We build small articulated robots and indexing tables, and we need a hollow shaft servo actuator for their wrist and table axes.
The arm castings, servo drives and harnesses already exist, so the new joint has to fit them.

1. Volume is 1,000 a year. The works cost should stay under 900 dollars each.
2. Output torque: 43 Nm continuous in 40 °C air and 107 Nm at peaks. Speed: 356 degrees a second, with endless rotation.
3. The output must carry a tilting moment of 187 Nm without an outside bearing.
4. Reduction is 101:1, with the output turning the same way as the motor, as our drives are set.
5. A straight passage of at least 15 mm runs through the axis for cables and air lines.
6. Size is at most 105 mm in diameter and 120 mm long, without leads. Mass is at most 2.4 kg.
7. Fixed side: a 90 mm pilot, twelve M3 screws on an 84 mm circle and one 3 mm pin. Output side: a 54 mm pilot, sixteen M3 screws on a 62 mm circle and one 3 mm pin.
8. With the supply off, it holds 50 Nm at the output.
9. Our drives supply 200 V three-phase at 2.3 A continuous and 5 A peak, 24 V at 0.5 A to release the hold, and 5 V, RS-485 and a 3.6 V backup battery for position.
10. It reports position from power-up without a homing move, in output steps of 0.0001 degree or finer.
11. The body is sealed to IP54. The plugs sit inside our arm and need no sealing.
12. A damaged lead can be changed in the field without disturbing gear or motor.

The maker is a precision machine shop that also winds motors. Its finest gear hob is module 0.3. After it has hardened steel, it can only grind, tumble or coat it.

The designer's answer:

**What the numbers ask for**

1. At 356°/s and 101:1 the motor turns at 6,000 rpm. With gear efficiency taken as 0.65 at the continuous load, it must give 43 / (101 × 0.65) = 0.66 Nm. At the peak, with 0.72, it must give 1.47 Nm.

2. The load cases are 107 Nm through the gear, 187 Nm of tilting on the output bearing, and 50 Nm held without power.

**A gear round a hole**

3. The passage, its tube and a motor shaft leave a planetary sun no smaller than about 24 mm. With a 90 mm ring, one stage gives at most 1 + 90/24 = 4.8, so 101:1 takes three stages. At some 15 mm each they need 45 mm. A strain wave gear needs about 25 mm, so I use that.

4. The flexspline has 200 teeth and the circular spline 202. With the flexspline fixed and the circular spline as output, the ratio is 202/2 = 101 in the motor's direction. The other way round gives 100, reversed.

5. At module 0.3, 202 teeth need a 60.6 mm pitch circle, which runs into the screws on the 62 mm circle. Module 0.25 gives 50.5 mm and fits, but the shop cannot hob it. Both sets of teeth are broached.

6. The flexspline is a hat, with its brim turned outward. A cup's floor would turn inward, where tube and shaft pass. The brim is clamped between housing and output bearing on the 84 mm circle. Eight M3 screws at 3 kN and friction 0.15 hold 3.6 kN on one face, against 107 / 0.042 = 2.5 kN.

7. An oval cam in a flexible ball bearing (35.6 × 49 × 7.2) lifts the teeth by 0.25. In the plane of the balls they engage by 0.4 on the long axis and pass with 0.1 to spare on the short one.

**The thin shell**

8. The flexspline's wall is 0.25. Peak torque shears it with 107,000 / (2π × 24.625² × 0.25) = 112 MPa. The diaphragm is 0.4 and meets the wall in an R3 knee, because it also carries the cam's thrust. I estimate 344 MPa at the knee at peak torque, against an endurance limit of about 365 MPa.

9. A quench would distort this shell after its fits and teeth are cut. I buy 42CrMo4 tube already hardened and tempered to about 30 HRC. The outside is turned and the brim drilled while the wall is thick; then the bore is cut thin, the teeth are broached and the piece is burnished. The circular spline is ductile iron, which broaches easily and is softer than the flexspline.

**Tilting moment in little length**

10. Two ball bearings 15 mm apart would each carry 187 / 0.015 = 12.5 kN, and more spacing adds length. One cross roller bearing has 48 rollers of 4.5 × 4.4 on a 70 mm circle. If alternate rollers carry each way, the worst takes 4 × 187 / (0.070 × 24) / cos 45° = 630 N. It bears on 3.2 mm of flank, so contact stress is 0.418 × √(630 × 210,000 / (3.2 × 2.25)) = 1,790 MPa, against about 4,000 allowed at rest.

11. The rings are 100Cr6. The outer one keeps 1.8 mm between raceway relief and mounting holes, so only the raceway is induction hardened. Neither ring is split; the rollers enter through a plugged hole in the inner ring.

12. Twelve class 12.9 M3 screws join circular spline and inner ring. The worst takes 4 × 187,000 / (62 × 12) = 1.0 kN.

**Motor round the shaft**

13. The motor has 12 slots, 10 poles, a 60 mm stator and a 20 mm stack. Four coils of 60 turns make a phase. With a gap field of 0.97 T, torque per ampere is (3/√2) × 2 × 240 × 0.93 × 0.97 × 0.020 × 0.018 = 0.33 Nm/A. That means 2.0 A continuous and 4.5 A peak. Back-EMF between two lines at full speed is √3 × 0.11 × 628 = 120 V, inside the 200 V supply.

14. Winding through the slot mouths needs room for a needle. Instead, coils are wound on moulded bobbins and pushed onto a star of teeth from outside, and the star is pressed into a ring. The bridges that join the star leak some flux.

15. Copper loss is 3 × 2.0² × 1.9 Ω hot = 23 W. The stator is shrunk into an aluminium housing, which leads the heat out. I estimate the winding at about 115 °C, so the bobbins are PA6-GF30. The gear's own loss is not in this: at 43 Nm and full speed it is 43 × 6.21 × (1 / 0.65 − 1) = 144 W. Nor are the brake coil's 24 × 0.37 = 9 W, the iron loss at 500 Hz and the drag of the two seals at motor speed. The last two must still be worked out, and the winding's temperature with them.

16. Two 6805 bearings carry the 42CrMo4 shaft. The front one is clamped and takes the cam's thrust both ways. The rear one floats on a wave washer, so heat cannot jam the pair.

**Holding and knowing the angle**

17. A brake on the output, with linings at 22 mm radius and friction 0.4, needs 50 / (2 × 0.4 × 0.022) = 2,800 N. On the motor shaft it needs 28 N. I fit six springs, 64 N in all, for 1.1 Nm. The coil takes 0.37 A; I estimate its pull at 180 N when hot.

18. A two-pole magnet ring gives the angle within a turn, and a ring of 32 pole pairs refines it. At 12 bits within each pair the output step is 360 / (131,072 × 101) = 0.00003°. A battery outside keeps the turn counter alive.

**Passage, leads and seals**

19. A stainless tube, 17 mm in bore, is pressed into the output flange and runs in an acetal bush at the rear. It keeps the user's cables off the 6,000 rpm shaft.

20. Both leads end in plugs that are reached from behind the bearing plate, and the earth core has its own screw there. With the cover off, every connection of the leads can be reached.

21. Lip seals close the moving gaps and O-rings most of the static joints. The two seals that see motor speed are FKM.

**Making 1,000 a year**

- Housing, bearing plate and cover: turned from 6061-T6 slugs. Castings would need dies and still the same finishing of their fits.
- Rings, shaft, cam, flange and splines: turned and milled; the shaft's bearing seats and the cross roller raceways are ground.
- Laminations: stamped, since 40,000 of each kind pay for the dies. Bobbins: moulded, 12,000 a year.
- Cam washer, retainer, shield, brake disc, brake plate and armature: laser-cut, without tools. Brake plate and armature are then ground flat.
- Bought: rollers, ball bearings, magnets, seals, screws, sockets and plugs.

**Building and servicing it**

1. Fit shaft seal, front bearing, retainer, shaft and seal sleeve in the housing.
2. Shrink in the wound stator; add rotor, rear bearing and bearing plate.
3. Fit wave washer, brake hub and lock nut, then the brake as a gauged unit.
4. Lay in the flexspline, then the output bearing, and tighten the eight screws.
5. Push in the cam with its bearing, then lower the circular spline while turning the shaft slowly, with the brake held open by 24 V.
6. Fit flange with tube, then shield, encoder and board.
7. Plug in the leads, fix the earth, and close cover and lead clamp.

To change a lead, take off clamp and cover, then unplug it; gear and motor stay assembled. The phase plug and the encoder board's plug are wider than the cover's 6.4 mm holes, so they go onto a new lead after it has been threaded through.

**Check against the brief**

The model that follows still has the old knee and no added cooling. The knee holds up release for any use, the cooling for turning without pause at 43 Nm, as even half speed leaves 144 / 2 = 72 W of gear loss.

- Volume and cost: not costed, so the 900 dollars aren't shown; parts and shop hours must be priced at 1,000 a year before release. Broached teeth, an iron spline, pre-hardened tube, turned bodies and tool-free sheet parts serve the aim.
- 43 and 107 Nm: 43 Nm without pause at full speed is not met, because the gear's 144 W come on top of the copper's 23 W. A path for this heat into the arm has to be worked out; question to the buyer: what mean speed goes with 43 Nm? 107 Nm is not met with enough safety either, as the knee has only about 6 % in hand at the peak. The rest is to be tested: the first lot needs a life test, and efficiency and winding heat need measuring. A cracked flexspline would drop the arm, as the brake sits on the motor's side of it. As the 344 MPa is an estimate, I want a safety factor of 1.5: knee, diaphragm and shell length must be reworked to bring the stress down to 365 / 1.5 = 243 MPa, which may take some of the 11.5 mm of length still free.
- 356°/s, endless: met by calculation, with a back-EMF of 120 V on a 200 V supply and no stop.
- 187 Nm tilting: met, at 1,790 MPa of 4,000 on the worst roller and 1.0 kN on the worst screw, against 3 kN of preload.
- 101:1, same direction: met.
- Passage: met, 17 mm.
- Size and mass: met as drawn, 94 × 108.5 mm and 2.1 kg. If the knee's rework takes all the free length, the mass grows to about 2.1 × 120 / 108.5 = 2.3 kg, so it must then be checked again.
- Mounting faces: met, with a 90 mm pilot, twelve M3 holes on 84 mm and a 3 mm pin hole on the fixed side, and a 54 mm pilot, sixteen M3 holes on 62 mm and a 3 mm pin hole on the output.
- Holding 50 Nm: met. With friction down to 0.24 it still holds 0.676 × 101 = 68 Nm. Release when hot is to be tested.
- Supply: met by calculation for the brake, at 0.37 A of 0.5 A. Not shown for the motor: 2.0 A of 2.3 A and 4.5 A of 5 A leave 0.3 × 0.33 = 0.10 Nm and 0.5 × 0.33 = 0.17 Nm for seal drag and iron loss. If these take more, lighter seals or a longer stack are needed.
- Position: by calculation the step is 0.00003°, and start without homing works while the backup battery is live and connected. The board's sensors and turn counter are not drawn, so both points are to be tested, as is accuracy.
- IP54: to be tested.
- Lead change: met, though the new lead's inner plug must be fitted on site. Unplugging the encoder lead also cuts off the backup battery and loses the turn count. This stays open; question to the buyer: may the count be set again at a known position, or must the board get a buffer of its own?

Two trade-offs remain. The 0.25 wall and the close turned fits must be gauged on every flexspline. The encoder board runs warm beside brake and motor, so its parts need a 105 °C grade.

design.py (build123d, millimetres) builds the pieces and their assembly, and ends with product, the parts list, where each made piece names the folder of its shop programs. Its other words: bodies: what moves as one, the first standing still; joins: how the copies of a body hold; joints: a tree, each at 0 in the pose drawn; after: joints that move first; stops: copies that meet at the end of a range; couples: gears, screws, belts and cables; springs: their two ends; cables: drawn only; order: each copy with the way it comes from, and how far; show: about six seconds of the product at work; stands: false if it is held, hung or bolted down; mounted: what a wall, door or bench holds; bends: pressed aside as the other moves; in_place: wound, tied or threaded where it sits; yearly: how many are made in a year; spec: the ratings, loads, sizes and flows of such a product; drives: what moves each axis; tools: tool points with their payload; tolerances: datums, sizes and fits that matter, by piece. Part 1 of 2:

FILE: design.py
"""Hollow-shaft servo actuator, size 20: strain wave gear 101:1, brushless motor, holding brake, absolute encoder.

Round pieces are built about Z, with z = 0 at the mounting face of the black ring and +Z toward the output.
Angles count from +X, the side where the leads leave. AXIS lays the whole along x, with that side down.
"""

from collections import namedtuple
from math import cos, degrees, pi, radians, sin, sqrt, tan

from build123d import *


Holes = namedtuple("Holes", "circle angles")
Socket = namedtuple("Socket", "wide thick long mouth grip")  # grip: how far its plug stands out


def evenly(count, first=0.0):
    return [first + 360 * k / count for k in range(count)]


def R(radius):
    """Marks a corner of a section as rounded; a plain number there is a chamfer."""
    return -radius


# ---------------------------------------------------------------- outside
BORE = 17
PILOT_D, PILOT_Z = 54, 15.5
FLANGE_D, FLANGE_Z = 69, 12.5
SPLINE_D, SPLINE_Z = 70, 6.5
RING_D, OUTPUT_SEAL_D = 90, 78
HOUSING_D, HOUSING_Z, HOUSING_BACK = 94, -15, -27
BODY_D, NECK_END, BAND_END, COVER_END = 77, -41.5, -58, -91
CLAMP_T, CLAMP_W, CLAMP_CORNER = 2, 50, 1.5
RELIEF_W, RELIEF_DEPTH = 1, 0.4
HEIGHT = HOUSING_D / 2

LOAD_HOLES = Holes(62, evenly(16))
PIN_HOLE = Holes(LOAD_HOLES.circle, [-33.75])
FLANGE_SCREWS = Holes(LOAD_HOLES.circle, evenly(4, -11.25))
MOUNT_HOLES = Holes(84, evenly(12))
MOUNT_PIN, MOUNT_PIN_DEPTH = Holes(MOUNT_HOLES.circle, [75]), 3

# ---------------------------------------------------------------- fits and fasteners
CLOSE, SLIP, GLUE, EASY = 0.01, 0.02, 0.04, 0.08  # off the shaft's diameter: the gear's pilots, other pilots, bonded seats, brake and cover
PRESS, BUSH_PRESS, SHRINK = 0.03, 0.05, 0.08  # onto it: steel in steel, acetal in aluminium, and the stator, which keeps 0.02 at 80 K of rise
SWELL = 0.06  # the shrunk-in stator widens the housing's spigot by this much, so the spigot is turned that much smaller
EDGE, LEAD_IN, MOUTH = 0.3, 0.5, 0.2
PITCH = {2: 0.4, 2.5: 0.45, 3: 0.5}
CLEAR = {2: 2.4, 2.5: 2.9, 3: 3.4}
CAP_HEAD = {2: (3.8, 1.5), 2.5: (4.5, 2), 3: (5.5, 2.5)}  # ISO 4762: head and key
SINK, SUNK_KEY = 2.24, {2: 1.3, 2.5: 1.5, 3: 2}  # ISO 10642: head over thread diameter, and key
FLANGE_CBORE, CBORE_DEPTH = 6.2, 3.1
CBORE = {2.5: 4.8, 3: 5.8}
DOWEL, DOWEL_SLIP, DOWEL_DEPTH = 3, 3.1, 3.5  # a dowel is pressed into one piece and only clocks the others, which their pilots centre
CORD, GLAND_DEPTH, FACE_GLAND, BAND_GLAND = 1, 0.75, 1.3, 1.5  # O-rings, squeezed by a quarter

# ---------------------------------------------------------------- strain wave gear, module 0.25
FLEX_TEETH, SPLINE_TEETH = 200, 202
RATIO = SPLINE_TEETH / (SPLINE_TEETH - FLEX_TEETH)
WAVE = 0.25  # the cam lifts the teeth by this much on its long axis and draws them in on its short one
FLEX_TOOTH = [(50.2, 0.56), (50.7, 0.38), (51.3, 0.275)]
SPLINE_GAP = [(50.9, 0.68), (51.3, 0.41), (51.9, 0.23)]
FLEX_ROOT, SPLINE_TIP = FLEX_TOOTH[0][0], SPLINE_GAP[0][0]
FLEX_BORE, FLEX_TIP, FLEX_RIM = 49, 51.2, 4.3
# The flexspline cones. Its teeth sink toward the rim by as much as it lifts more there, and their tips fall away toward the rear, where it lifts less
TOOTH_SINK, REAR_TIP = 0.06, 51
FLEX_WALL, DIAPHRAGM_T, FLEX_KNEE, BRIM_BORE, BRIM_T = 0.25, 0.4, 3, 75, 2  # the diaphragm and its wide knee carry the cam's thrust
TEETH_FRONT, TEETH_BACK = 4.5, -3.5
SPLINE_RECESS, SPLINE_SPIGOT = 54, 55
SPLINE_SCREWS = Holes(LOAD_HOLES.circle, evenly(8, 11.25))  # with the flange's four, 12 screws of class 12.9 share the tilting moment, 1 kN on the worst
SPLINE_DOWEL = Holes(LOAD_HOLES.circle, [213.75])  # the flange fits over it in one position only
CAM_D, CAM_Z, WAVE_W, WAVE_BALL, WAVE_BALLS = 35.6, 3.9, 7.2, 4, 23  # flexible bearing 35.6 x 49 x 7.2
CAM_COLLAR, CAM_COLLAR_T, CAM_WASHER_T, CAM_WASHER_BORE, CAM_BORE, CAM_SPIGOT = 38, 1, 1, 25, 21, 24
BALL_Z, CAM_SEAT = CAM_Z - WAVE_W / 2, CAM_Z - WAVE_W
CAM_BACK = CAM_SEAT - CAM_COLLAR_T
CAM_SCREWS = Holes(30, evenly(4, 45))

# ---------------------------------------------------------------- cross roller bearing
ROLLER_D, ROLLER_L, ROLLERS, ROLLER_CIRCLE, ROLLER_Z = 4.5, 4.4, 48, 70, -10.5
VEE = ROLLER_D / sqrt(2)
VEE_RELIEF, VEE_RELIEF_DEPTH = 0.8, 0.3  # 1.8 of steel stays between the outer one and the mounting holes
INNER_Z, INNER_BACK, INNER_BORE, INNER_LAND = 0.5, -15.8, 52, 69
RING_BACK, RING_BORE, OUTPUT_SEAL_W, LIP_D, LIP_T, LIP_SQUEEZE = -17, 71, 5, 79, 1, 0.25
BRIM_BACK = RING_BACK - BRIM_T
PLUG_D, PLUG_ANGLE, PLUG_HEEL, PLUG_NOSE, PLUG_RELIEF, PLUG_FLOOR = 6, 180, 26.3, 34.3, 1, 31.3  # the rollers go in through the plug's hole
PLUG_PIN, PLUG_PIN_D, PLUG_PIN_L = Holes(58, [PLUG_ANGLE]), 2, 10
HOUSING_SCREWS = Holes(MOUNT_HOLES.circle, sorted(evenly(4, 15) + evenly(4, 45)))
BRIM_DOWEL = Holes(MOUNT_HOLES.circle, [255])
RING_THREAD = 6  # depth of the M3 threads in both rings

# ---------------------------------------------------------------- tube, shaft and their bearings and seals
TUBE_D, TUBE_NECK, TUBE_Z, TUBE_STEP = 19, 20, 14.5, -1
TUBE_BUSH_D, TUBE_BUSH_L, TUBE_PLAY = 23, 3, 0.15  # the tube's rear bearing
FLANGE_HOLLOW, FLANGE_BOSS, FLANGE_BACK, FLANGE_WEB_Z = 49.5, 24, 4.8, 12
SHAFT_D, SHAFT_BORE, SHAFT_HEAD, SHAFT_HEAD_T, SHAFT_SHOULDER, SHAFT_END = 25, 20, 34, 4, 27.5, -84.5
BEARING_D, BEARING_W, BEARING_ABUT, FRONT_BEARING_Z, REAR_BEARING_Z = 37, 7, 28.6, -10, -52  # two 6805
HUB_D, HUB_BORE, WEB_BACK, RETAINER_BORE, RETAINER_T = 46.5, 33, -22.3, 34.5, 1
BEARING_PROUD = 0.15  # the front bearing stands out of the hub, so that the retainer clamps its outer ring
HUB_Z = FRONT_BEARING_Z - BEARING_PROUD
RETAINER_SCREWS = Holes(42, evenly(4, 45))
SEAL_W, CAM_SEAL_D, SHAFT_SEAL_D, SHAFT_SEAL_Z, TUBE_SEAL_D = 4, 26, 35, -18, 27
SLEEVE_D, SLEEVE_L = 28, 6
KEY_W, KEY_L, KEY_DEPTH, KEYWAY_TO, KEY_Z = 2, 6, 1.2, 13.6, (-47, -62.5)  # DIN 6885 A 2 x 2 x 6
NUT_D, NUT_T, NUT_PITCH, THREAD_RELIEF, THREAD_RELIEF_W = 29, 5, 1, 23.6, 1.5  # M25 x 1; the nut is round, so the brake disc passes over it at any angle
NUT_SLOTS, NUT_SLOT_W, NUT_SLOT_DEPTH = 4, 3, 1.5  # in its rear face, for a pin socket
WAVE_WASHER_T = 0.5
BRIM_GLAND = 76.6

# ---------------------------------------------------------------- motor: 12 slots, 10 poles, 0.33 Nm/A, 1.4 ohm a phase
# The coils are wound on bobbins and pushed onto a star of teeth from outside; the star is then pressed into the stator's ring.
STATOR_D, STATOR_BORE, STACK_Z, SHEET_T, SHEETS = 60, 36, -27, 0.5, 40
STACK = SHEET_T * SHEETS
STACK_BACK = STACK_Z - STACK
SLOTS, TOOTH_W, BRIDGE_W, BRIDGE_T, SHOE_ROOT, SLOT_FLOOR, STAR_D, SLOT_CORNER = 12, 4.2, 2, 0.5, 19.2, 26.7, 54.8, 0.2
TOOTH_ANGLES, HALF_SLOT = evenly(SLOTS), 180 / SLOTS
STATOR_KEY_R, STATOR_KEY_ANGLE = 29.2, 180  # a third key clocks the stator in the housing
BOBBIN_WALL, BOBBIN_PLAY, CHEEK_T, BOBBIN_END, BOBBIN_POST, DRAFT = 0.8, 0.05, 0.8, 4.2, 0.8, 0.5  # the outer cheek stands higher at the rear and carries the board
BOBBIN_BACK = SLOT_FLOOR - BOBBIN_PLAY
CHEEK_ROOT = 0.3  # the radius between barrel and cheeks
BARREL = (TOOTH_W + 2 * (BOBBIN_PLAY + BOBBIN_WALL), STACK + 2 * (BOBBIN_PLAY + BOBBIN_WALL))
COIL_BUILD, COIL_WIRE, COIL_LEAD_R, COIL_PAD, COIL_HOLE, COIL_ROOM = 3, 0.475, 22.7, 1.8, 0.85, 58  # 60 turns in six layers
SEPARATOR_T, SEPARATOR_W = 0.25, 9  # one in each slot
SEPARATOR_R = (STATOR_BORE + SEPARATOR_W) / 2 + BRIDGE_T
POLES, YOKE_FLATS, YOKE_D, YOKE_COLLAR, MAGNET_W, ROTOR_D, BAND_T = 10, 30, 32, 33, 9.4, 35, 0.15  # a flat for each magnet; the air gap is 0.35
END_FILM_D, END_FILM_T = 56, 0.35  # between the coil ends and the housing
YOKE_Z = FRONT_BEARING_Z - BEARING_W - SLEEVE_L
WINDING_D, WINDING_BORE, WINDING_T, WINDING_TAB, WINDING_TAB_W = 58, 42.5, 1.2, 35, 12.6
WINDING_Z = STACK_BACK - BOBBIN_END - BOBBIN_POST

# ---------------------------------------------------------------- bearing plate and cover
SPIGOT_D, PLATE_ROOM, PLATE_HUB, PLATE_HUB_Z, PLATE_WEB, PLATE_FLOOR, PLATE_BACK = 73, 60.5, 40, -53, -55.5, -60, -68
SEAM, PLATE_GLAND_Z, COVER_GLAND_Z, COVER_WALL = 0.1, -43.5, -60, 4
COVER_RIM, COVER_RIM_Z, COVER_BOSS, COVER_BOSS_Z, BUSH_STOP = 60, -84, 31, -85.5, 21  # the end wall is thicker under the screws and round the tube
COVER_INSIDE, COVER_NOSE = COVER_END + COVER_WALL, COVER_END - CLAMP_T  # the boss for bush and seal ends level with the lead clamp
PLATE_SCREWS, PLATE_THREAD = Holes(66, evenly(4, 45)), 10
COVER_SCREWS, COVER_THREAD = Holes(PLATE_SCREWS.circle, evenly(3, 60)), 8
SCREW_GLAND, SCREW_GLAND_DEPTH = 3 + 2 * GLAND_DEPTH, 3  # an O-ring under each of their heads
EARTH_SCREW, TERMINAL_T, TERMINAL_H, LOCK_WASHER = Holes(67, [32.5]), 0.6, 3.5, (5.6, 3.1, 1)
SERRATED_WASHER = (5.5, 3.2, 0.45)  # under each plate screw, which bonds the housing to the earthed plate

# ---------------------------------------------------------------- leads and their sockets
LEAD_ANGLE, MOTOR_LEAD_D, ENCODER_LEAD_D, JACKET_Z = 10, 5.6, 6, -78.5  # the motor lead keeps its jacket until it has passed the encoder
MOTOR_LEAD, ENCODER_LEAD = Holes(64, [LEAD_ANGLE]), Holes(57, [-15])
LEAD_HOLE, BUSH_D, BUSH_SEAT, BUSH_L, BUSH_NECK = 6.4, 9.5, 3, 3.6, 7.5  # the clamp squeezes each bush onto its lead, and the neck lines its hole
LEAD_NOTCH_R, LEAD_NOTCH_W = 27.5, 9  # in encoder board and shield
CLAMP_EDGE = 17
CLAMP_SCREWS, CLAMP_THREAD = Holes(68, [30, -30]), 3.8
PHASE_SOCKET, BRAKE_SOCKET, SOCKET_WALL = Socket(11.5, 4.2, 10, 6, 8), Socket(5.9, 4.5, 6, 4, 1.5), 0.5
PHASE_R, PHASE_STEP, BRAKE_STEP = 32.3, 3.5, 2
WINDOW, TAB_ROOM, WINDOW_CORNER = (28.5, 34.7, 12.8), (26, 35.6, 14), 2  # from, to, width: in the plate, for the phase socket and the board's tab

# ---------------------------------------------------------------- brake
# 6 springs of 11 N on two linings of friction 0.4 hold 1.1 Nm. Hot and at 21.6 V the coil pulls 180 N across 0.14, and still lifts them when wear has made it 0.25.
BRAKE_D, BRAKE_BORE, BRAKE_PLATE_T, ARMATURE_T, AIR_GAP, BRAKE_T, BRAKE_ANGLE = 60, 32.5, 1.5, 2.5, 0.12, 10.4, -20
DISC_D, DISC_T, LINING_BORE, LINING_T = 48, 1, 40, 0.5
DISC_Z = PLATE_FLOOR - BRAKE_PLATE_T
ARMATURE_Z = DISC_Z - DISC_T - 2 * LINING_T
BRAKE_Z = ARMATURE_Z - ARMATURE_T - AIR_GAP
BRAKE_BACK = BRAKE_Z - BRAKE_T
POCKET_IN, POCKET_OUT, POCKET_DEPTH, POCKET_WAY, BACK_RELIEF = 39, 48, 7.9, 6, 0.5
BRAKE_SCREWS = Holes(54, evenly(3, 60))  # counted from the coil's socket
SPRING_SEATS = Holes(BRAKE_SCREWS.circle, evenly(6, 30))
STANDOFFS = Holes(54, evenly(3, 45))  # counted from the lead notch
# The spacers are pressed into body and plate, which closes the brake as a unit. They are graded by 0.01 to disc and armature, for a gap within 0.02.
SPACER_D, SPACER_BORE, SPACER_PLAY, SPACER_SPIGOT, SPACER_IN_BODY, SPACER_IN_PLATE, BRAKE_CBORE_DEPTH = 5, 2.7, 0.25, 3.8, 3, 1.4, 2.9
SPRING_D, SPRING_WIRE, SPRING_COILS, SPRING_FREE, SPRING_FITTED, SPRING_SEAT = 3.5, 0.5, 7, 10.2, 7, 3.8
HEX_FLATS, HEX_CORNERS, HEX_PLAY, BRAKE_HUB_L, BRAKE_HUB_NOSE = 29, 31.5, 0.2, 7.5, 1.3
BRAKE_HUB_Z = REAR_BEARING_Z - BEARING_W
NUT_Z = BRAKE_HUB_Z - BRAKE_HUB_L

# ---------------------------------------------------------------- encoder
SHIELD_T, SHIELD_BORE, STANDOFF_L, STANDOFF_FLATS, STANDOFF_STUD = 0.5, 25, 5, 4, 4
ENCODER_SEAT, ENCODER_Z, ENCODER_BOSS, SET_SCREW_Z, SET_SCREW_ANGLES = 23, -77.5, 29, -82.3, (120, 240)
SHAFT_FLAT, SHAFT_FLAT_L = 0.4, 4.5  # one under each set screw clocks the hub to the keyed rotor
# The coarse ring is magnetised across its diameter. Over its outer rim, where it is read, the axial field is a cosine of about 60 mT.
FINE_RING, COARSE_RING, RING_FACE, FINE_PAIRS = (42, 48, 2), (30, 36, 1.5), -80.3, 32  # bore, outside, thickness
BOARD_D, BOARD_BORE, BOARD_T, BOARD_HOLE = 61, 30.5, 1.2, 2.7
BOARD_Z = BRAKE_BACK - SHIELD_T - STANDOFF_L
SOCKET_R, SOCKET_ANGLE, SOCKET = 23.5, -51, (8, 5.3, 2.9)  # Molex Pico-Clasp, 6 poles, counted from the lead notch
PLUG_Y, MOTOR_PLUG_X, ENCODER_PLUG_X = 60, -115, -137

# ---------------------------------------------------------------- half sections: (diameter, z) and the corner's chamfer or radius
FLANGE = [
    (BORE, PILOT_Z, 0.8), (PILOT_D, PILOT_Z, EDGE), (PILOT_D, FLANGE_Z), (FLANGE_D, FLANGE_Z, EDGE), (FLANGE_D, SPLINE_Z, EDGE),
    (SPLINE_RECESS - SLIP, SPLINE_Z), (SPLINE_RECESS - SLIP, TEETH_FRONT + GLAND_DEPTH, MOUTH),
    (SPLINE_RECESS - 2 * FACE_GLAND, TEETH_FRONT + GLAND_DEPTH), (SPLINE_RECESS - 2 * FACE_GLAND, FLANGE_BACK),
    (TUBE_NECK, FLANGE_BACK, LEAD_IN), (TUBE_NECK, TUBE_Z), (BORE, TUBE_Z)]
TUBE = [
    (BORE, TUBE_Z), (TUBE_NECK + PRESS, TUBE_Z, LEAD_IN), (TUBE_NECK + PRESS, TUBE_STEP), (TUBE_D, TUBE_STEP - 1.5),
    (TUBE_D, COVER_NOSE, EDGE), (BORE, COVER_NOSE, EDGE)]
TUBE_BUSH = [
    (TUBE_D + TUBE_PLAY, TUBE_BUSH_L, EDGE), (TUBE_BUSH_D + BUSH_PRESS, TUBE_BUSH_L, EDGE), (TUBE_BUSH_D + BUSH_PRESS, 0), (TUBE_D + TUBE_PLAY, 0)]
SPLINE = [
    (SPLINE_RECESS, SPLINE_Z, EDGE), (SPLINE_D, SPLINE_Z, LEAD_IN), (SPLINE_D, INNER_Z, LEAD_IN), (SPLINE_SPIGOT - CLOSE, INNER_Z),
    (SPLINE_SPIGOT - CLOSE, TEETH_BACK, LEAD_IN), (SPLINE_TIP, TEETH_BACK, EDGE), (SPLINE_TIP, TEETH_FRONT), (SPLINE_RECESS, TEETH_FRONT)]
FLEXSPLINE = [
    (FLEX_BORE, FLEX_RIM, MOUTH), (FLEX_TIP - 2 * TOOTH_SINK, FLEX_RIM, EDGE), (FLEX_TIP, BALL_Z), (REAR_TIP, TEETH_BACK), (FLEX_ROOT - 0.1, TEETH_BACK - 1),
    (FLEX_BORE + 2 * FLEX_WALL, TEETH_BACK - 4), (FLEX_BORE + 2 * FLEX_WALL, RING_BACK, R(FLEX_KNEE)),
    (RING_D - CLOSE, RING_BACK, MOUTH), (RING_D - CLOSE, BRIM_BACK, EDGE), (BRIM_BORE, BRIM_BACK, MOUTH),
    (BRIM_BORE, RING_BACK - DIAPHRAGM_T, R(0.8)), (FLEX_BORE, RING_BACK - DIAPHRAGM_T, R(FLEX_KNEE + FLEX_WALL))]


def vee(land, way):
    """A 90 degree raceway with a relief at its foot, front to back, from a land inward (-1) or outward (1)."""
    half, foot = VEE - abs(land - ROLLER_CIRCLE) / 2, ROLLER_CIRCLE + way * (2 * VEE - VEE_RELIEF)
    floor = ROLLER_CIRCLE + 2 * way * (VEE + VEE_RELIEF_DEPTH)
    front = [(land, half), (foot, VEE_RELIEF / 2), (floor, VEE_RELIEF / 2)]
    return [(d, ROLLER_Z + z) for d, z in front] + [(d, ROLLER_Z - z) for d, z in reversed(front)]


INNER_VEE, OUTER_VEE = vee(INNER_LAND, -1), vee(RING_BORE, 1)
INNER_RING = [
    (SPLINE_SPIGOT + 2 * FACE_GLAND, INNER_Z), (SPLINE_D, INNER_Z, MOUTH), (SPLINE_D, LEAD_IN - OUTPUT_SEAL_W), (INNER_LAND, -OUTPUT_SEAL_W),
    *INNER_VEE, (INNER_LAND, INNER_BACK, EDGE), (INNER_BORE, INNER_BACK, EDGE), (INNER_BORE, TEETH_BACK - 1), (SPLINE_SPIGOT, TEETH_BACK - 1),
    (SPLINE_SPIGOT, INNER_Z - GLAND_DEPTH, MOUTH), (SPLINE_SPIGOT + 2 * FACE_GLAND, INNER_Z - GLAND_DEPTH)]
ROLLER_PLUG = [(0, PLUG_NOSE), (PLUG_D - CLOSE, PLUG_NOSE, MOUTH), (PLUG_D - CLOSE, PLUG_HEEL, MOUTH), (0, PLUG_HEEL)]  # about its own, radial axis
OUTER_RING = [
    (OUTPUT_SEAL_D, 0, LEAD_IN), (RING_D - CLOSE, 0, MOUTH), (RING_D - CLOSE, RING_BACK, EDGE), (LIP_D, RING_BACK),
    (LIP_D, RING_BACK + LIP_T), (RING_BORE, RING_BACK + LIP_T, EDGE), *OUTER_VEE[::-1],
    (RING_BORE, -OUTPUT_SEAL_W, EDGE), (OUTPUT_SEAL_D, -OUTPUT_SEAL_W, R(0.5))]
CAM = [
    (CAM_SEAL_D, CAM_Z, EDGE), (CAM_COLLAR, CAM_Z), (CAM_COLLAR, CAM_BACK, EDGE), (CAM_SPIGOT, CAM_BACK, EDGE),
    (CAM_SPIGOT, CAM_BACK + 2), (CAM_BORE, CAM_BACK + 2), (CAM_BORE, CAM_Z - SEAL_W), (CAM_SEAL_D, CAM_Z - SEAL_W)]


def band_gland(z, play):
    """An O-ring groove in a spigot, front to back."""
    top, floor = SPIGOT_D - play, SPIGOT_D - 2 * GLAND_DEPTH
    return [(top, z), (floor, z), (floor, z - BAND_GLAND), (top, z - BAND_GLAND)]


HOUSING = [
    (BEARING_D, HUB_Z, EDGE), (HUB_D, HUB_Z, EDGE), (HUB_D, BRIM_BACK), (RING_D, BRIM_BACK),
    (RING_D, HOUSING_Z, EDGE), (HOUSING_D, HOUSING_Z, LEAD_IN), (HOUSING_D, HOUSING_BACK, LEAD_IN), (BODY_D, HOUSING_BACK, R(0.4)),
    (BODY_D, NECK_END, MOUTH), (SPIGOT_D - SLIP - SWELL, NECK_END), *band_gland(PLATE_GLAND_Z, SLIP + SWELL), (SPIGOT_D - SLIP - SWELL, STACK_BACK, LEAD_IN),
    (STATOR_D, STACK_BACK, LEAD_IN), (STATOR_D, STACK_Z), (COIL_ROOM, STACK_Z), (COIL_ROOM, WEB_BACK, R(1)),
    (SHAFT_SEAL_D, WEB_BACK, EDGE), (SHAFT_SEAL_D, SHAFT_SEAL_Z), (HUB_BORE, SHAFT_SEAL_Z),
    (HUB_BORE, FRONT_BEARING_Z - BEARING_W), (BEARING_D, FRONT_BEARING_Z - BEARING_W)]
BEARING_PLATE = [
    (SPIGOT_D, NECK_END - SEAM, LEAD_IN), (BODY_D, NECK_END - SEAM, MOUTH), (BODY_D, BAND_END, MOUTH), (SPIGOT_D - EASY, BAND_END),
    *band_gland(COVER_GLAND_Z, EASY), (SPIGOT_D - EASY, PLATE_BACK, LEAD_IN), (BRAKE_D, PLATE_BACK, EDGE), (BRAKE_D, PLATE_FLOOR),
    (BEARING_D, PLATE_FLOOR, EDGE), (BEARING_D, PLATE_HUB_Z, LEAD_IN), (PLATE_HUB, PLATE_HUB_Z), (PLATE_HUB, PLATE_WEB),
    (PLATE_ROOM, PLATE_WEB), (PLATE_ROOM, STACK_BACK), (SPIGOT_D, STACK_BACK)]
TUBE_BUSH_Z = COVER_NOSE + SEAL_W
COVER = [
    (SPIGOT_D, BAND_END, LEAD_IN), (BODY_D, BAND_END, MOUTH), (BODY_D, COVER_END, R(0.5)), (COVER_BOSS, COVER_END), (COVER_BOSS, COVER_NOSE, EDGE),
    (TUBE_SEAL_D, COVER_NOSE, EDGE), (TUBE_SEAL_D, TUBE_BUSH_Z), (TUBE_BUSH_D, TUBE_BUSH_Z, EDGE), (TUBE_BUSH_D, TUBE_BUSH_Z + TUBE_BUSH_L),
    (BUSH_STOP, TUBE_BUSH_Z + TUBE_BUSH_L), (BUSH_STOP, COVER_BOSS_Z), (COVER_RIM, COVER_BOSS_Z), (COVER_RIM, COVER_RIM_Z, EDGE), (SPIGOT_D, COVER_RIM_Z, R(1))]
THREAD_Z, THREAD_END = NUT_Z + 0.5, NUT_Z - NUT_T - 0.5
SHAFT = [
    (SHAFT_BORE, CAM_BACK + 1.8, EDGE), (CAM_SPIGOT - CLOSE, CAM_BACK + 1.8, EDGE), (CAM_SPIGOT - CLOSE, CAM_BACK), (SHAFT_HEAD, CAM_BACK, EDGE),
    (SHAFT_HEAD, CAM_BACK - SHAFT_HEAD_T, EDGE), (SHAFT_SHOULDER, CAM_BACK - SHAFT_HEAD_T), (SHAFT_SHOULDER, FRONT_BEARING_Z),
    (SHAFT_D, FRONT_BEARING_Z), (SHAFT_D, THREAD_Z), (THREAD_RELIEF, THREAD_Z), (THREAD_RELIEF, THREAD_Z - THREAD_RELIEF_W),
    (SHAFT_D, THREAD_Z - THREAD_RELIEF_W), (SHAFT_D, THREAD_END + (SHAFT_D - THREAD_RELIEF) / 2), (THREAD_RELIEF, THREAD_END), (THREAD_RELIEF, ENCODER_Z),
    (ENCODER_SEAT - SLIP, ENCODER_Z), (ENCODER_SEAT - SLIP, SHAFT_END, EDGE), (SHAFT_BORE, SHAFT_END, EDGE)]
SLEEVE = [(SHAFT_D + SLIP, SLEEVE_L, EDGE), (SLEEVE_D, SLEEVE_L, EDGE), (SLEEVE_D, 0, EDGE), (SHAFT_D + SLIP, 0, EDGE)]
YOKE = [
    (SHAFT_D + SLIP, YOKE_Z, EDGE), (YOKE_COLLAR, YOKE_Z, EDGE), (YOKE_COLLAR, STACK_Z), (YOKE_D, STACK_Z),
    (YOKE_D, REAR_BEARING_Z + 1, EDGE), (BEARING_ABUT, REAR_BEARING_Z + 1), (BEARING_ABUT, REAR_BEARING_Z), (SHAFT_D + SLIP, REAR_BEARING_Z, EDGE)]
BRAKE_HUB = [
    (SHAFT_D + SLIP, BRAKE_HUB_Z, EDGE), (BEARING_ABUT, BRAKE_HUB_Z), (BEARING_ABUT, BRAKE_HUB_Z - BRAKE_HUB_NOSE),
    (HEX_CORNERS, BRAKE_HUB_Z - BRAKE_HUB_NOSE, EDGE), (HEX_CORNERS, NUT_Z, LEAD_IN), (SHAFT_D + SLIP, NUT_Z, EDGE)]
LOCK_NUT = [(SHAFT_D, NUT_T), (NUT_D, NUT_T, EDGE), (NUT_D, 0, EDGE), (SHAFT_D, 0)]
BRAKE_BODY = [
    (BRAKE_BORE, BRAKE_Z), (BRAKE_D - EASY, BRAKE_Z, EDGE), (BRAKE_D - EASY, BRAKE_BACK, EDGE), (POCKET_OUT, BRAKE_BACK),
    (POCKET_OUT, BRAKE_BACK + BACK_RELIEF), (BRAKE_BORE, BRAKE_BACK + BACK_RELIEF, EDGE)]
SPACER_L = DISC_Z - BRAKE_Z
SPACER = [
    (SPACER_BORE, SPACER_L + SPACER_IN_PLATE), (SPACER_SPIGOT + PRESS, SPACER_L + SPACER_IN_PLATE, MOUTH), (SPACER_SPIGOT + PRESS, SPACER_L), (SPACER_D, SPACER_L),
    (SPACER_D, 0), (SPACER_SPIGOT + PRESS, 0), (SPACER_SPIGOT + PRESS, -SPACER_IN_BODY, MOUTH), (SPACER_BORE, -SPACER_IN_BODY)]
ENCODER_HUB = [
    (ENCODER_SEAT, ENCODER_Z), (FINE_RING[1], ENCODER_Z, EDGE), (FINE_RING[1], RING_FACE + FINE_RING[2]),
    (FINE_RING[0] - GLUE, RING_FACE + FINE_RING[2]), (FINE_RING[0] - GLUE, RING_FACE + COARSE_RING[2]),
    (COARSE_RING[0] - GLUE, RING_FACE + COARSE_RING[2]), (COARSE_RING[0] - GLUE, RING_FACE + 0.5, MOUTH),
    (ENCODER_BOSS, RING_FACE + 0.5), (ENCODER_BOSS, SHAFT_END, EDGE), (ENCODER_SEAT, SHAFT_END, EDGE)]


# ---------------------------------------------------------------- sketches and features that several pieces use
def half_section(corners):
    with BuildSketch(Plane.XZ) as sketch:
        with BuildLine():
            Polyline([(d / 2, z) for d, z, *_ in corners], close=True)
        make_face()
        for d, z, size in (c for c in corners if len(c) == 3):
            corner = sketch.vertices().sort_by_distance((d / 2, z, 0))[0]
            if size > 0:
                chamfer(corner, size)
            else:
                fillet(corner, -size)
    return sketch.sketch


def polar(radius, angle):
    return radius * cos(radians(angle)), radius * sin(radians(angle))


def turned(holes, angle):
    return Holes(holes.circle, [a + angle for a in holes.angles])


def on_front(holes, z):
    """Places on a face at z that looks toward the output."""
    return [Rot(Z=a) * Pos(holes.circle / 2, 0, z) for a in holes.angles]


def on_back(holes, z):
    return [place * Rot(X=180) for place in on_front(holes, z)]


def hole(places, d, depth=None, mouth=0.0):
    """A hole of that depth, or right through, with a chamfer at its mouth."""
    with Locations(*places):
        if mouth:
            CounterSinkHole(d / 2, d / 2 + mouth, depth, 90)
        else:
            Hole(d / 2, depth)


def drill_depth(size, thread):
    """Depth of the core hole under a blind thread."""
    return thread + 3 * PITCH[size]


def tapped(places, size, thread):
    hole(places, size, thread)
    hole(places, size - PITCH[size], drill_depth(size, thread))


def flanks(widths, angle=0.0):
    """Corners of a tooth or gap at that angle, out along one flank and back along the other."""
    return [polar(d / 2, angle + side * degrees(w / d)) for side in (-1, 1) for d, w in widths[::-side]]


SPLINE_OUTLINE = [corner for a in evenly(SPLINE_TEETH) for corner in flanks(SPLINE_GAP, a)]
FLEX_GAP = [(d, pi * d / FLEX_TEETH - w) for d, w in FLEX_TOOTH]


def star_sketch(outside):
    """The stator's twelve teeth, joined by a thin bridge across each slot."""
    side = [Vector(STATOR_D / 2, TOOTH_W / 2), Vector(SHOE_ROOT, TOOTH_W / 2), Vector(STATOR_BORE / 2 + BRIDGE_T, -BRIDGE_W / 2).rotate(Axis.Z, HALF_SLOT)]
    tooth = [Vector(p.X, -p.Y) for p in reversed(side)] + side
    with BuildSketch() as sketch:
        Polygon(*[tuple(p.rotate(Axis.Z, a))[:2] for a in TOOTH_ANGLES for p in tooth], align=None)
        Circle(outside / 2, mode=Mode.INTERSECT)
        fillet(sketch.vertices(), SLOT_CORNER)
    return sketch.sketch


def ring_inside():
    """The floors of the slots, and a notch for each tooth's end."""
    with BuildSketch() as sketch:
        RegularPolygon(SLOT_FLOOR, SLOTS, major_radius=False, rotation=HALF_SLOT)
        fillet(sketch.vertices(), SLOT_CORNER)
        add(star_sketch(STAR_D))
    return sketch.sketch


def pole_sector():
    """The room of the coil on +X, between its two separators."""
    with BuildSketch() as sketch:
        with Locations((SEPARATOR_T / 2 / sin(radians(HALF_SLOT)), 0)):
            Polygon((0, 0), polar(STATOR_D, -HALF_SLOT), polar(STATOR_D, HALF_SLOT), align=None)
    return sketch.sketch


def radial_slot(start, end, width, corner, angle=0.0):
    with BuildSketch() as sketch:
        with Locations(polar((start + end) / 2, angle)):
            RectangleRounded(end - start, width, corner, angle)
    return sketch.sketch


def ring_sketch(outside, bore, notch=False):
    with BuildSketch() as sketch:
        Circle(outside / 2)
        Circle(bore / 2, mode=Mode.SUBTRACT)
        if notch:
            add(radial_slot(LEAD_NOTCH_R, outside, LEAD_NOTCH_W, 2), mode=Mode.SUBTRACT)
    return sketch.sketch


def hub_keyway():
    with BuildSketch() as sketch:
        Rectangle(KEYWAY_TO, KEY_W, align=(Align.MIN, Align.CENTER))
    return sketch.sketch


# ---------------------------------------------------------------- output
def make_output_flange():
    with BuildPart() as part:
        revolve(half_section(FLANGE), Axis.Z)
        with BuildSketch(Plane.XY.offset(FLANGE_Z)):
            add(ring_sketch(PILOT_D + 2 * RELIEF_W, PILOT_D))
        extrude(amount=-RELIEF_DEPTH, mode=Mode.SUBTRACT)
        with BuildSketch(Plane.XY.offset(FLANGE_BACK)):
            add(ring_sketch(FLANGE_HOLLOW, FLANGE_BOSS))
        extrude(amount=FLANGE_WEB_Z - FLANGE_BACK, mode=Mode.SUBTRACT)
        hole(on_front(LOAD_HOLES, FLANGE_Z), CLEAR[3], mouth=MOUTH)
        hole(on_front(PIN_HOLE, FLANGE_Z), DOWEL, mouth=EDGE)
        with Locations(*on_front(FLANGE_SCREWS, FLANGE_Z)):
            CounterBoreHole(CLEAR[3] / 2, FLANGE_CBORE / 2, CBORE_DEPTH)
        hole(on_back(SPLINE_DOWEL, SPLINE_Z), DOWEL_SLIP, DOWEL_DEPTH + 0.6, MOUTH)
    return part.part


def make_centre_tube():
    with BuildPart() as part:
        revolve(half_section(TUBE), Axis.Z)
    return part.part


def make_tube_bush():
    with BuildPart() as part:
        revolve(half_section(TUBE_BUSH), Axis.Z)
    return part.part


def make_circular_spline():
    with BuildPart() as part:
        revolve(half_section(SPLINE), Axis.Z)
        hole(on_front(LOAD_HOLES, SPLINE_Z), 3)
        hole(on_front(FLANGE_SCREWS, SPLINE_Z), CLEAR[3])
        hole(on_front(SPLINE_DOWEL, SPLINE_Z), DOWEL, mouth=MOUTH)
        with Locations(*on_front(SPLINE_SCREWS, SPLINE_Z)):
            CounterBoreHole(CLEAR[3] / 2, CBORE[3] / 2, CBORE_DEPTH)
        with BuildSketch():
            Polygon(*SPLINE_OUTLINE, align=None)
        extrude(amount=SPLINE_Z, both=True, mode=Mode.SUBTRACT)
    return part.part


def flex_gap():
    """The gap on +X: straight up to the plane of the balls, and sinking from there to the rim."""
    with BuildPart() as part:
        with BuildSketch(Plane.XY.offset(BALL_Z)) as gap:
            Polygon(*flanks(FLEX_GAP), align=None)
        extrude(gap.sketch, TEETH_BACK - 1 - BALL_Z)
        extrude(gap.sketch, FLEX_RIM - BALL_Z + 1, dir=(-TOOTH_SINK, 0, FLEX_RIM - BALL_Z))
    return part.part


def make_flexspline():
    # Fitted, the cam springs it oval, and its teeth mesh at 0 and 180 degrees. It is drawn round, as it is made
    gap = flex_gap()
    with BuildPart() as part:
        revolve(half_section(FLEXSPLINE), Axis.Z)
        for holes in (MOUNT_HOLES, HOUSING_SCREWS):
            hole(on_front(holes, RING_BACK), CLEAR[3])
        hole(on_front(BRIM_DOWEL, RING_BACK), DOWEL_SLIP)
        with PolarLocations(0, FLEX_TEETH, 180 / FLEX_TEETH):
            add(gap, mode=Mode.SUBTRACT)
    return part.part


PLUG_AXIS = Pos(Z=ROLLER_Z) * Rot(Y=90)


def make_inner_ring():
    with BuildPart() as part:
        revolve(half_section(INNER_RING), Axis.Z)
        for holes in (FLANGE_SCREWS, SPLINE_SCREWS):
            tapped(on_front(holes, INNER_Z), 3, RING_THREAD)
        hole(on_front(SPLINE_DOWEL, INNER_Z), DOWEL_SLIP, DOWEL_DEPTH + 0.6, MOUTH)
        hole([Rot(Z=PLUG_ANGLE) * PLUG_AXIS * Pos(Z=INNER_LAND / 2)], PLUG_D, INNER_LAND / 4)
        hole(on_back(PLUG_PIN, INNER_BACK), PLUG_PIN_D, PLUG_PIN_L + 0.6)
    return part.part


def make_roller_plug():
    """It is ground while it is pinned in the inner ring, so both flanks of the raceway run flush across it."""
    with BuildPart() as part:
        revolve(PLUG_AXIS * half_section(ROLLER_PLUG), Axis.Z.located(PLUG_AXIS))
        revolve(half_section(INNER_VEE), Axis.Z, mode=Mode.SUBTRACT)
        with Locations((PLUG_FLOOR, 0, ROLLER_Z)):
            Box(PLUG_D, PLUG_D, PLUG_RELIEF, align=(Align.MIN, Align.CENTER, Align.CENTER), mode=Mode.SUBTRACT)
        hole(on_back(turned(PLUG_PIN, -PLUG_ANGLE), INNER_BACK), PLUG_PIN_D, PLUG_PIN_L)
    return part.part


def make_outer_ring():
    with BuildPart() as part:
        revolve(half_section(OUTER_RING), Axis.Z)
        hole(on_front(MOUNT_HOLES, 0), CLEAR[3], mouth=MOUTH)
        hole(on_front(MOUNT_PIN, 0), DOWEL, MOUNT_PIN_DEPTH + 0.6, MOUTH)
        tapped(on_back(HOUSING_SCREWS, RING_BACK), 3, RING_THREAD)
        hole(on_back(BRIM_DOWEL, RING_BACK), DOWEL_SLIP, DOWEL_DEPTH + 0.6, MOUTH)
    return part.part


def make_wave_cam():
    with BuildPart() as part:
        revolve(half_section(CAM), Axis.Z)
        with BuildSketch(Plane.XY.offset(CAM_SEAT)):
            Circle(CAM_COLLAR)
            Ellipse(CAM_D / 2 + WAVE, CAM_D / 2 - WAVE, mode=Mode.SUBTRACT)
        extrude(amount=WAVE_W, mode=Mode.SUBTRACT)
        chamfer(part.edges().filter_by(GeomType.ELLIPSE).sort_by(Axis.Z)[-1], EDGE)
        hole(on_front(CAM_SCREWS, CAM_Z), CLEAR[2])
    return part.part


def make_cam_washer():
    with BuildPart() as part:
        extrude(ring_sketch(CAM_COLLAR, CAM_WASHER_BORE), CAM_WASHER_T)
        hole(on_front(CAM_SCREWS, CAM_WASHER_T), CLEAR[2])
    return part.part


# ---------------------------------------------------------------- housing
def make_motor_housing():
    with BuildPart() as part:
        revolve(half_section(HOUSING), Axis.Z)
        with BuildSketch(Plane.XY.offset(BRIM_BACK)):
            add(ring_sketch(BRIM_GLAND + 2 * FACE_GLAND, BRIM_GLAND))
        extrude(amount=-GLAND_DEPTH, mode=Mode.SUBTRACT)
        hole(on_back(MOUNT_HOLES, HOUSING_BACK), CLEAR[3])
        with Locations(*on_back(HOUSING_SCREWS, HOUSING_BACK)):
            CounterBoreHole(CLEAR[3] / 2, CBORE[3] / 2, CBORE_DEPTH)
        hole(on_front(BRIM_DOWEL, BRIM_BACK), DOWEL, DOWEL_DEPTH + 0.6, MOUTH)
        tapped(on_front(RETAINER_SCREWS, HUB_Z), 2, 5)
        tapped(on_back(PLATE_SCREWS, STACK_BACK), 3, PLATE_THREAD)
        with BuildSketch(Plane.XY.offset(STACK_BACK)):
            with Locations(polar(STATOR_KEY_R, STATOR_KEY_ANGLE)):
                SlotCenterToCenter(2 * KEY_W, KEY_W, STATOR_KEY_ANGLE)
        extrude(amount=KEY_L, mode=Mode.SUBTRACT)
    return part.part


def make_bearing_retainer():
    with BuildPart() as part:
        extrude(ring_sketch(HUB_D, RETAINER_BORE), RETAINER_T)
        hole(on_front(RETAINER_SCREWS, RETAINER_T), CLEAR[2])
    return part.part


def make_bearing_plate():
    """It carries the rear bearing, and the brake in its rear recess."""
    with BuildPart() as part:
        revolve(half_section(BEARING_PLATE), Axis.Z)
        hole(on_back(PLATE_SCREWS, PLATE_BACK), CLEAR[3])
        for holes in (COVER_SCREWS, EARTH_SCREW):
            tapped(on_back(holes, PLATE_BACK), 3, COVER_THREAD)
        hole(on_back(turned(BRAKE_SCREWS, BRAKE_ANGLE), PLATE_FLOOR), 2.5)
        extrude(Pos(Z=PLATE_WEB) * radial_slot(*TAB_ROOM, WINDOW_CORNER, LEAD_ANGLE), STACK_BACK - PLATE_WEB, mode=Mode.SUBTRACT)
        extrude(Pos(Z=PLATE_WEB) * radial_slot(*WINDOW, WINDOW_CORNER, LEAD_ANGLE), PLATE_BACK - PLATE_WEB, mode=Mode.SUBTRACT)
    return part.part


def make_rear_cover():
    with BuildPart() as part:
        revolve(half_section(COVER), Axis.Z)
        with BuildSketch(Plane.XY.offset(COVER_BOSS_Z)):
            add(ring_sketch(COVER_RIM, COVER_BOSS))
        extrude(amount=COVER_INSIDE - COVER_BOSS_Z, mode=Mode.SUBTRACT)
        hole(on_back(COVER_SCREWS, COVER_END), CLEAR[3], mouth=(3 * SINK - CLEAR[3]) / 2)
        hole(on_back(COVER_SCREWS, COVER_END), SCREW_GLAND, SCREW_GLAND_DEPTH)
        with Locations(*on_back(MOTOR_LEAD, COVER_END), *on_back(ENCODER_LEAD, COVER_END)):
            CounterBoreHole(LEAD_HOLE / 2, BUSH_D / 2, BUSH_SEAT)
        tapped(on_back(CLAMP_SCREWS, COVER_END), 2.5, CLAMP_THREAD)
    return part.part


def clamp_sketch():
    with BuildSketch() as sketch:
        Circle(BODY_D / 2 - MOUTH)
        with Locations((CLAMP_EDGE, 0)):
            Rectangle(BODY_D, CLAMP_W, align=(Align.MIN, Align.CENTER), mode=Mode.INTERSECT)
        fillet(sketch.vertices(), CLAMP_CORNER)
    return sketch.sketch


def make_lead_clamp():
    with BuildPart() as part:
        extrude(clamp_sketch(), CLAMP_T)
        for holes in (MOTOR_LEAD, ENCODER_LEAD):
            hole(on_back(holes, 0), BUSH_NECK)
        hole(on_back(CLAMP_SCREWS, 0), CLEAR[2.5], mouth=(2.5 * SINK - CLEAR[2.5]) / 2)
    return part.part

# ---------------------------------------------------------------- motor
def make_motor_shaft():
    with BuildPart() as part:
        revolve(half_section(SHAFT), Axis.Z)
        hole(on_front(CAM_SCREWS, CAM_BACK), 2)
        with BuildSketch(Plane.YZ.offset(SHAFT_D / 2)):
            with Locations(*[(0, z) for z in KEY_Z]):
                SlotOverall(KEY_L, KEY_W, 90)
        extrude(amount=-KEY_DEPTH, mode=Mode.SUBTRACT)
        with Locations(*on_front(Holes(ENCODER_SEAT - 2 * SHAFT_FLAT, SET_SCREW_ANGLES), SHAFT_END)):
            Box(2 * SHAFT_FLAT, ENCODER_SEAT / 2, SHAFT_FLAT_L, align=(Align.MIN, Align.CENTER, Align.MIN), mode=Mode.SUBTRACT)
    return part.part


def make_seal_sleeve():
    with BuildPart() as part:
        revolve(half_section(SLEEVE), Axis.Z)
    return part.part


def make_rotor_yoke():
    with BuildPart() as part:
        revolve(half_section(YOKE), Axis.Z)
        with BuildSketch(Plane.XY.offset(STACK_Z)):
            Circle(YOKE_COLLAR / 2)
            RegularPolygon(YOKE_FLATS / 2, POLES, major_radius=False, rotation=180 / POLES, mode=Mode.SUBTRACT)
        extrude(amount=REAR_BEARING_Z - STACK_Z, mode=Mode.SUBTRACT)
        extrude(hub_keyway(), REAR_BEARING_Z, mode=Mode.SUBTRACT)
    return part.part


def make_lock_nut():
    with BuildPart() as part:
        revolve(half_section(LOCK_NUT), Axis.Z)
        with BuildSketch():
            with PolarLocations(SHAFT_D / 2, NUT_SLOTS):
                Rectangle(NUT_D / 2, NUT_SLOT_W)
        extrude(amount=NUT_SLOT_DEPTH, mode=Mode.SUBTRACT)
    return part.part


def make_stator_lamination():
    """The stator's ring, with a notch for each tooth and one for the key."""
    with BuildPart() as part:
        with BuildSketch():
            Circle((STATOR_D + SHRINK) / 2)
            add(ring_inside(), mode=Mode.SUBTRACT)
            add(radial_slot(STATOR_KEY_R, STATOR_D, KEY_W + SLIP, SLOT_CORNER, STATOR_KEY_ANGLE), mode=Mode.SUBTRACT)
        extrude(amount=SHEET_T)
    return part.part


def make_tooth_lamination():
    with BuildPart() as part:
        with BuildSketch():
            add(star_sketch(STAR_D + PRESS))
            Circle(STATOR_BORE / 2, mode=Mode.SUBTRACT)
        extrude(amount=SHEET_T)
    return part.part


def bobbin_core():
    """The tooth's way through the bobbin, wider at the end that goes on first."""
    with BuildPart() as part:
        with BuildSketch(Plane.YZ.offset(BOBBIN_BACK)):
            Rectangle(TOOTH_W + SLIP, STACK + SLIP)
        extrude(amount=SHOE_ROOT - BOBBIN_BACK, taper=-DRAFT)
    return part.part


def make_stator_insulator():
    """The bobbin of the tooth on +X."""
    core = bobbin_core()
    with BuildPart() as part:
        with BuildSketch(Plane.XZ):
            with Locations((SHOE_ROOT + CHEEK_T / 2, 0)):
                Rectangle(CHEEK_T, STACK + 2 * BOBBIN_END)
            with Locations((BOBBIN_BACK - CHEEK_T / 2, -BOBBIN_POST / 2)):
                Rectangle(CHEEK_T, STACK + 2 * BOBBIN_END + BOBBIN_POST)
        extrude(amount=SLOT_FLOOR * tan(radians(HALF_SLOT)), both=True, taper=DRAFT)
        with BuildSketch(Plane.YZ.offset(SHOE_ROOT + CHEEK_T / 2)):
            RectangleRounded(*BARREL, BOBBIN_WALL)
        extrude(amount=BOBBIN_BACK - SHOE_ROOT - CHEEK_T)
        fillet(part.edges(Select.NEW), CHEEK_ROOT)
        extrude(pole_sector(), STACK, both=True, mode=Mode.INTERSECT)
        add(core, mode=Mode.SUBTRACT)
    return part.part


def make_phase_separator():
    with BuildPart() as part:
        with BuildSketch():
            Rectangle(STACK + 2 * BOBBIN_END, SEPARATOR_W)
        extrude(amount=SEPARATOR_T)
    return part.part


def make_end_film():
    with BuildPart() as part:
        extrude(ring_sketch(END_FILM_D, STATOR_BORE), END_FILM_T)
    return part.part


def make_winding_board():
    with BuildPart() as part:
        with BuildSketch():
            add(ring_sketch(WINDING_D, WINDING_BORE))
            add(radial_slot(WINDING_BORE / 2, WINDING_TAB, WINDING_TAB_W, WINDOW_CORNER))
        extrude(amount=WINDING_T)
        hole(on_front(turned(Holes(2 * COIL_LEAD_R, TOOTH_ANGLES), -LEAD_ANGLE), WINDING_T), COIL_HOLE)
    return part.part


# ---------------------------------------------------------------- brake
def make_brake_hub():
    with BuildPart() as part:
        revolve(half_section(BRAKE_HUB), Axis.Z)
        with BuildSketch():
            RegularPolygon(HEX_FLATS / 2, 6, major_radius=False)
        extrude(amount=NUT_Z, mode=Mode.INTERSECT)
        extrude(hub_keyway(), NUT_Z, mode=Mode.SUBTRACT)
    return part.part


def disc_hexagon():
    with BuildSketch() as sketch:
        RegularPolygon((HEX_FLATS + HEX_PLAY) / 2, 6, major_radius=False)
        fillet(sketch.vertices(), 2)
    return sketch.sketch


def make_brake_disc():
    with BuildPart() as part:
        with BuildSketch():
            Circle(DISC_D / 2)
            add(disc_hexagon(), mode=Mode.SUBTRACT)
        extrude(amount=DISC_T)
    return part.part


def make_brake_plate():
    with BuildPart() as part:
        extrude(ring_sketch(BRAKE_D - 0.4, BRAKE_BORE), BRAKE_PLATE_T)
        hole(on_front(BRAKE_SCREWS, BRAKE_PLATE_T), SPACER_SPIGOT)
    return part.part


def make_brake_armature():
    with BuildPart() as part:
        with BuildSketch():
            add(ring_sketch(BRAKE_D - 1, BRAKE_BORE))
            with Locations(*on_front(Holes(BRAKE_SCREWS.circle + SPACER_D, BRAKE_SCREWS.angles), 0)):
                SlotCenterToCenter(SPACER_D, SPACER_D + SPACER_PLAY, mode=Mode.SUBTRACT)
        extrude(amount=ARMATURE_T)
    return part.part


def make_brake_body():
    with BuildPart() as part:
        revolve(half_section(BRAKE_BODY), Axis.Z)
        with BuildSketch(Plane.XY.offset(BRAKE_Z)):
            add(ring_sketch(POCKET_OUT, POCKET_IN))
            with Locations(((POCKET_IN + POCKET_OUT) / 4, 0)):
                Rectangle(BRAKE_D / 4, POCKET_WAY, align=(Align.MIN, Align.CENTER))
        extrude(amount=-POCKET_DEPTH, mode=Mode.SUBTRACT)
        hole(on_front(BRAKE_SCREWS, BRAKE_Z), SPACER_SPIGOT, SPACER_IN_BODY + 1)
        hole(on_front(SPRING_SEATS, BRAKE_Z), SPRING_SEAT, SPRING_FITTED - AIR_GAP)
        with Locations(*on_back(BRAKE_SCREWS, BRAKE_BACK)):
            CounterBoreHole(CLEAR[2.5] / 2, CBORE[2.5] / 2, BRAKE_CBORE_DEPTH)
        tapped(on_back(turned(STANDOFFS, LEAD_ANGLE - BRAKE_ANGLE), BRAKE_BACK), 2.5, STANDOFF_STUD + 0.5)
    return part.part


def make_brake_spacer():
    with BuildPart() as part:
        revolve(half_section(SPACER), Axis.Z)
    return part.part


def make_brake_spring():
    with BuildPart() as part:
        extrude(ring_sketch(SPRING_D, SPRING_D - 2 * SPRING_WIRE), SPRING_FITTED)
    return part.part


# ---------------------------------------------------------------- encoder
def make_encoder_shield():
    with BuildPart() as part:
        extrude(ring_sketch(BRAKE_D, SHIELD_BORE, notch=True), SHIELD_T)
        hole(on_front(STANDOFFS, SHIELD_T), CLEAR[2.5])
    return part.part


SET_SCREWS = [Rot(Z=a) * Pos(ENCODER_BOSS / 2, 0, SET_SCREW_Z) * Rot(Y=90) for a in SET_SCREW_ANGLES]


def make_encoder_hub():
    with BuildPart() as part:
        revolve(half_section(ENCODER_HUB), Axis.Z)
        hole(SET_SCREWS, 2.5, 4)
    return part.part


def make_encoder_board():
    with BuildPart() as part:
        extrude(ring_sketch(BOARD_D, BOARD_BORE, notch=True), BOARD_T)
        hole(on_front(STANDOFFS, BOARD_T), BOARD_HOLE)
    return part.part


# ---------------------------------------------------------------- bought parts
def make_ring(outside, bore, length):
    with BuildPart() as part:
        extrude(ring_sketch(outside, bore), length)
    return part.part


def key_socket(z, flats, depth):
    with BuildSketch(Plane.XY.offset(z - depth)) as sketch:
        RegularPolygon(flats / 2, 6, major_radius=False)
    return sketch.sketch


def make_cap_screw(size, length):
    head, flats = CAP_HEAD[size]
    with BuildPart() as part:
        revolve(half_section([(0, size), (head, size, size / 12), (head, 0), (size, 0), (size, -length, size / 8), (0, -length)]), Axis.Z)
        extrude(key_socket(size, flats, 0.55 * size), size, mode=Mode.SUBTRACT)
    return part.part


def make_sunk_screw(size, length):
    with BuildPart() as part:
        revolve(half_section([(0, 0), (SINK * size, 0), (size, -(SINK - 1) * size / 2), (size, -length, size / 10), (0, -length)]), Axis.Z)
        extrude(key_socket(0, SUNK_KEY[size], 0.44 * size), size, mode=Mode.SUBTRACT)
    return part.part


def make_set_screw(size, length):
    with BuildPart() as part:
        revolve(half_section([(0, 0), (size, 0), (size, -length, size / 8), (0, -length)]), Axis.Z)
        extrude(key_socket(0, 1.3, 1.2), size, mode=Mode.SUBTRACT)
    return part.part


def make_dowel(d, length):
    with BuildPart() as part:
        revolve(half_section([(0, length), (d, length, d / 10), (d, 0, d / 10), (0, 0)]), Axis.Z)
    return part.part


def make_spring_pin(d, length):
    with BuildPart() as part:
        revolve(half_section([(d / 2, length), (d, length, d / 10), (d, 0, d / 10), (d / 2, 0)]), Axis.Z)
    return part.part


def make_key():
    with BuildPart() as part:
        with BuildSketch(Plane.YZ):
            SlotOverall(KEY_L, KEY_W, 90)
        extrude(amount=KEY_W)
    return part.part


def make_standoff():
    with BuildPart() as part:
        extrude(key_socket(0, STANDOFF_FLATS, 0), STANDOFF_L)
        Cylinder(1.25, STANDOFF_STUD, align=(Align.CENTER, Align.CENTER, Align.MAX))
        hole([Pos(Z=STANDOFF_L)], 2.5, STANDOFF_STUD)
    return part.part


def make_o_ring(bore):
    with BuildPart() as part:
        Torus((bore + CORD) / 2, CORD / 2)
    return part.part


def make_roller():
    with BuildPart() as part:
        Cylinder(ROLLER_D / 2, ROLLER_L)
        chamfer(part.edges().filter_by(GeomType.CIRCLE), EDGE)
    return part.part


def make_bearing_outer_ring():
    with BuildPart() as part:
        revolve(half_section([(29.3, BEARING_W), (BEARING_D, BEARING_W, EDGE), (BEARING_D, 0, EDGE), (29.3, 0)]), Axis.Z)
    return part.part


def make_flexible_bearing():
    """As it sits on the cam: two thin oval rings, the balls and their cage."""
    mean = (CAM_D + FLEX_BORE) / 4
    race = WAVE_BALL / 2 - 0.25

    def oval_band(z, inside, outside):
        with BuildSketch(Plane.XY.offset(z)) as sketch:
            Ellipse(outside + WAVE, outside - WAVE)
            Ellipse(inside + WAVE, inside - WAVE, mode=Mode.SUBTRACT)
        return sketch.sketch

    with BuildPart() as part:
        extrude(oval_band(0, CAM_D / 2, mean - race), WAVE_W)
        extrude(oval_band(0, mean + race, FLEX_BORE / 2), WAVE_W)
        extrude(oval_band(0.6, mean - 0.9, mean + 0.9), WAVE_W / 2 - 1.2)
        with Locations(*[Rot(Z=a) * Pos(mean + WAVE * cos(radians(2 * a)), 0, WAVE_W / 2) * Rot(Z=90) for a in evenly(WAVE_BALLS, 4)]):
            Sphere(WAVE_BALL / 2)
    return part.part


def make_wave_washer():
    """Three waves; drawn 0.1 into the bearing and the brake plate, which it presses apart."""
    sheet, rise = WAVE_WASHER_T, BRAKE_HUB_Z - PLATE_FLOOR + 0.2
    rims = [Edge.make_spline([(*polar(d / 2, a), (rise - sheet) * (1 + cos(radians(3 * a))) / 2) for a in evenly(36)], periodic=True) for d in (HUB_BORE, BEARING_D - 0.4)]
    with BuildPart() as part:
        add(Solid.extrude(Face.make_surface_from_curves(*rims), (0, 0, sheet)))
    return part.part


def make_lip_seal(shaft, outside, width, dust_lip=False):
    """Its back lies at z = 0, and its sprung lip looks toward -Z and presses on the shaft."""
    step = (outside - shaft) / 8
    back = [(shaft - 0.1, 0.25), (shaft + step, 0.6), (shaft + 2.5 * step, -0.2), (outside - 2 * step, -0.2), (outside - 2 * step, 0)]
    case = [(outside, 0, EDGE), (outside, -width, MOUTH), (outside - 2 * step, -width), (outside - 2 * step, -1.1), (shaft + 2.5 * step, -1.1)]
    lip = [(shaft + 2.5 * step, 0.6 - width), (shaft + step, 0.6 - width), (shaft - 0.2, 1.3 - width), (shaft + step, -1)]
    with BuildPart() as part:
        revolve(half_section((back if dust_lip else [(shaft + step, 0)]) + case + lip), Axis.Z)
        with Locations((0, 0, 1.4 - width)):
            Torus(shaft / 2 + 1.5 * step, 0.6 * step)
    return part.part
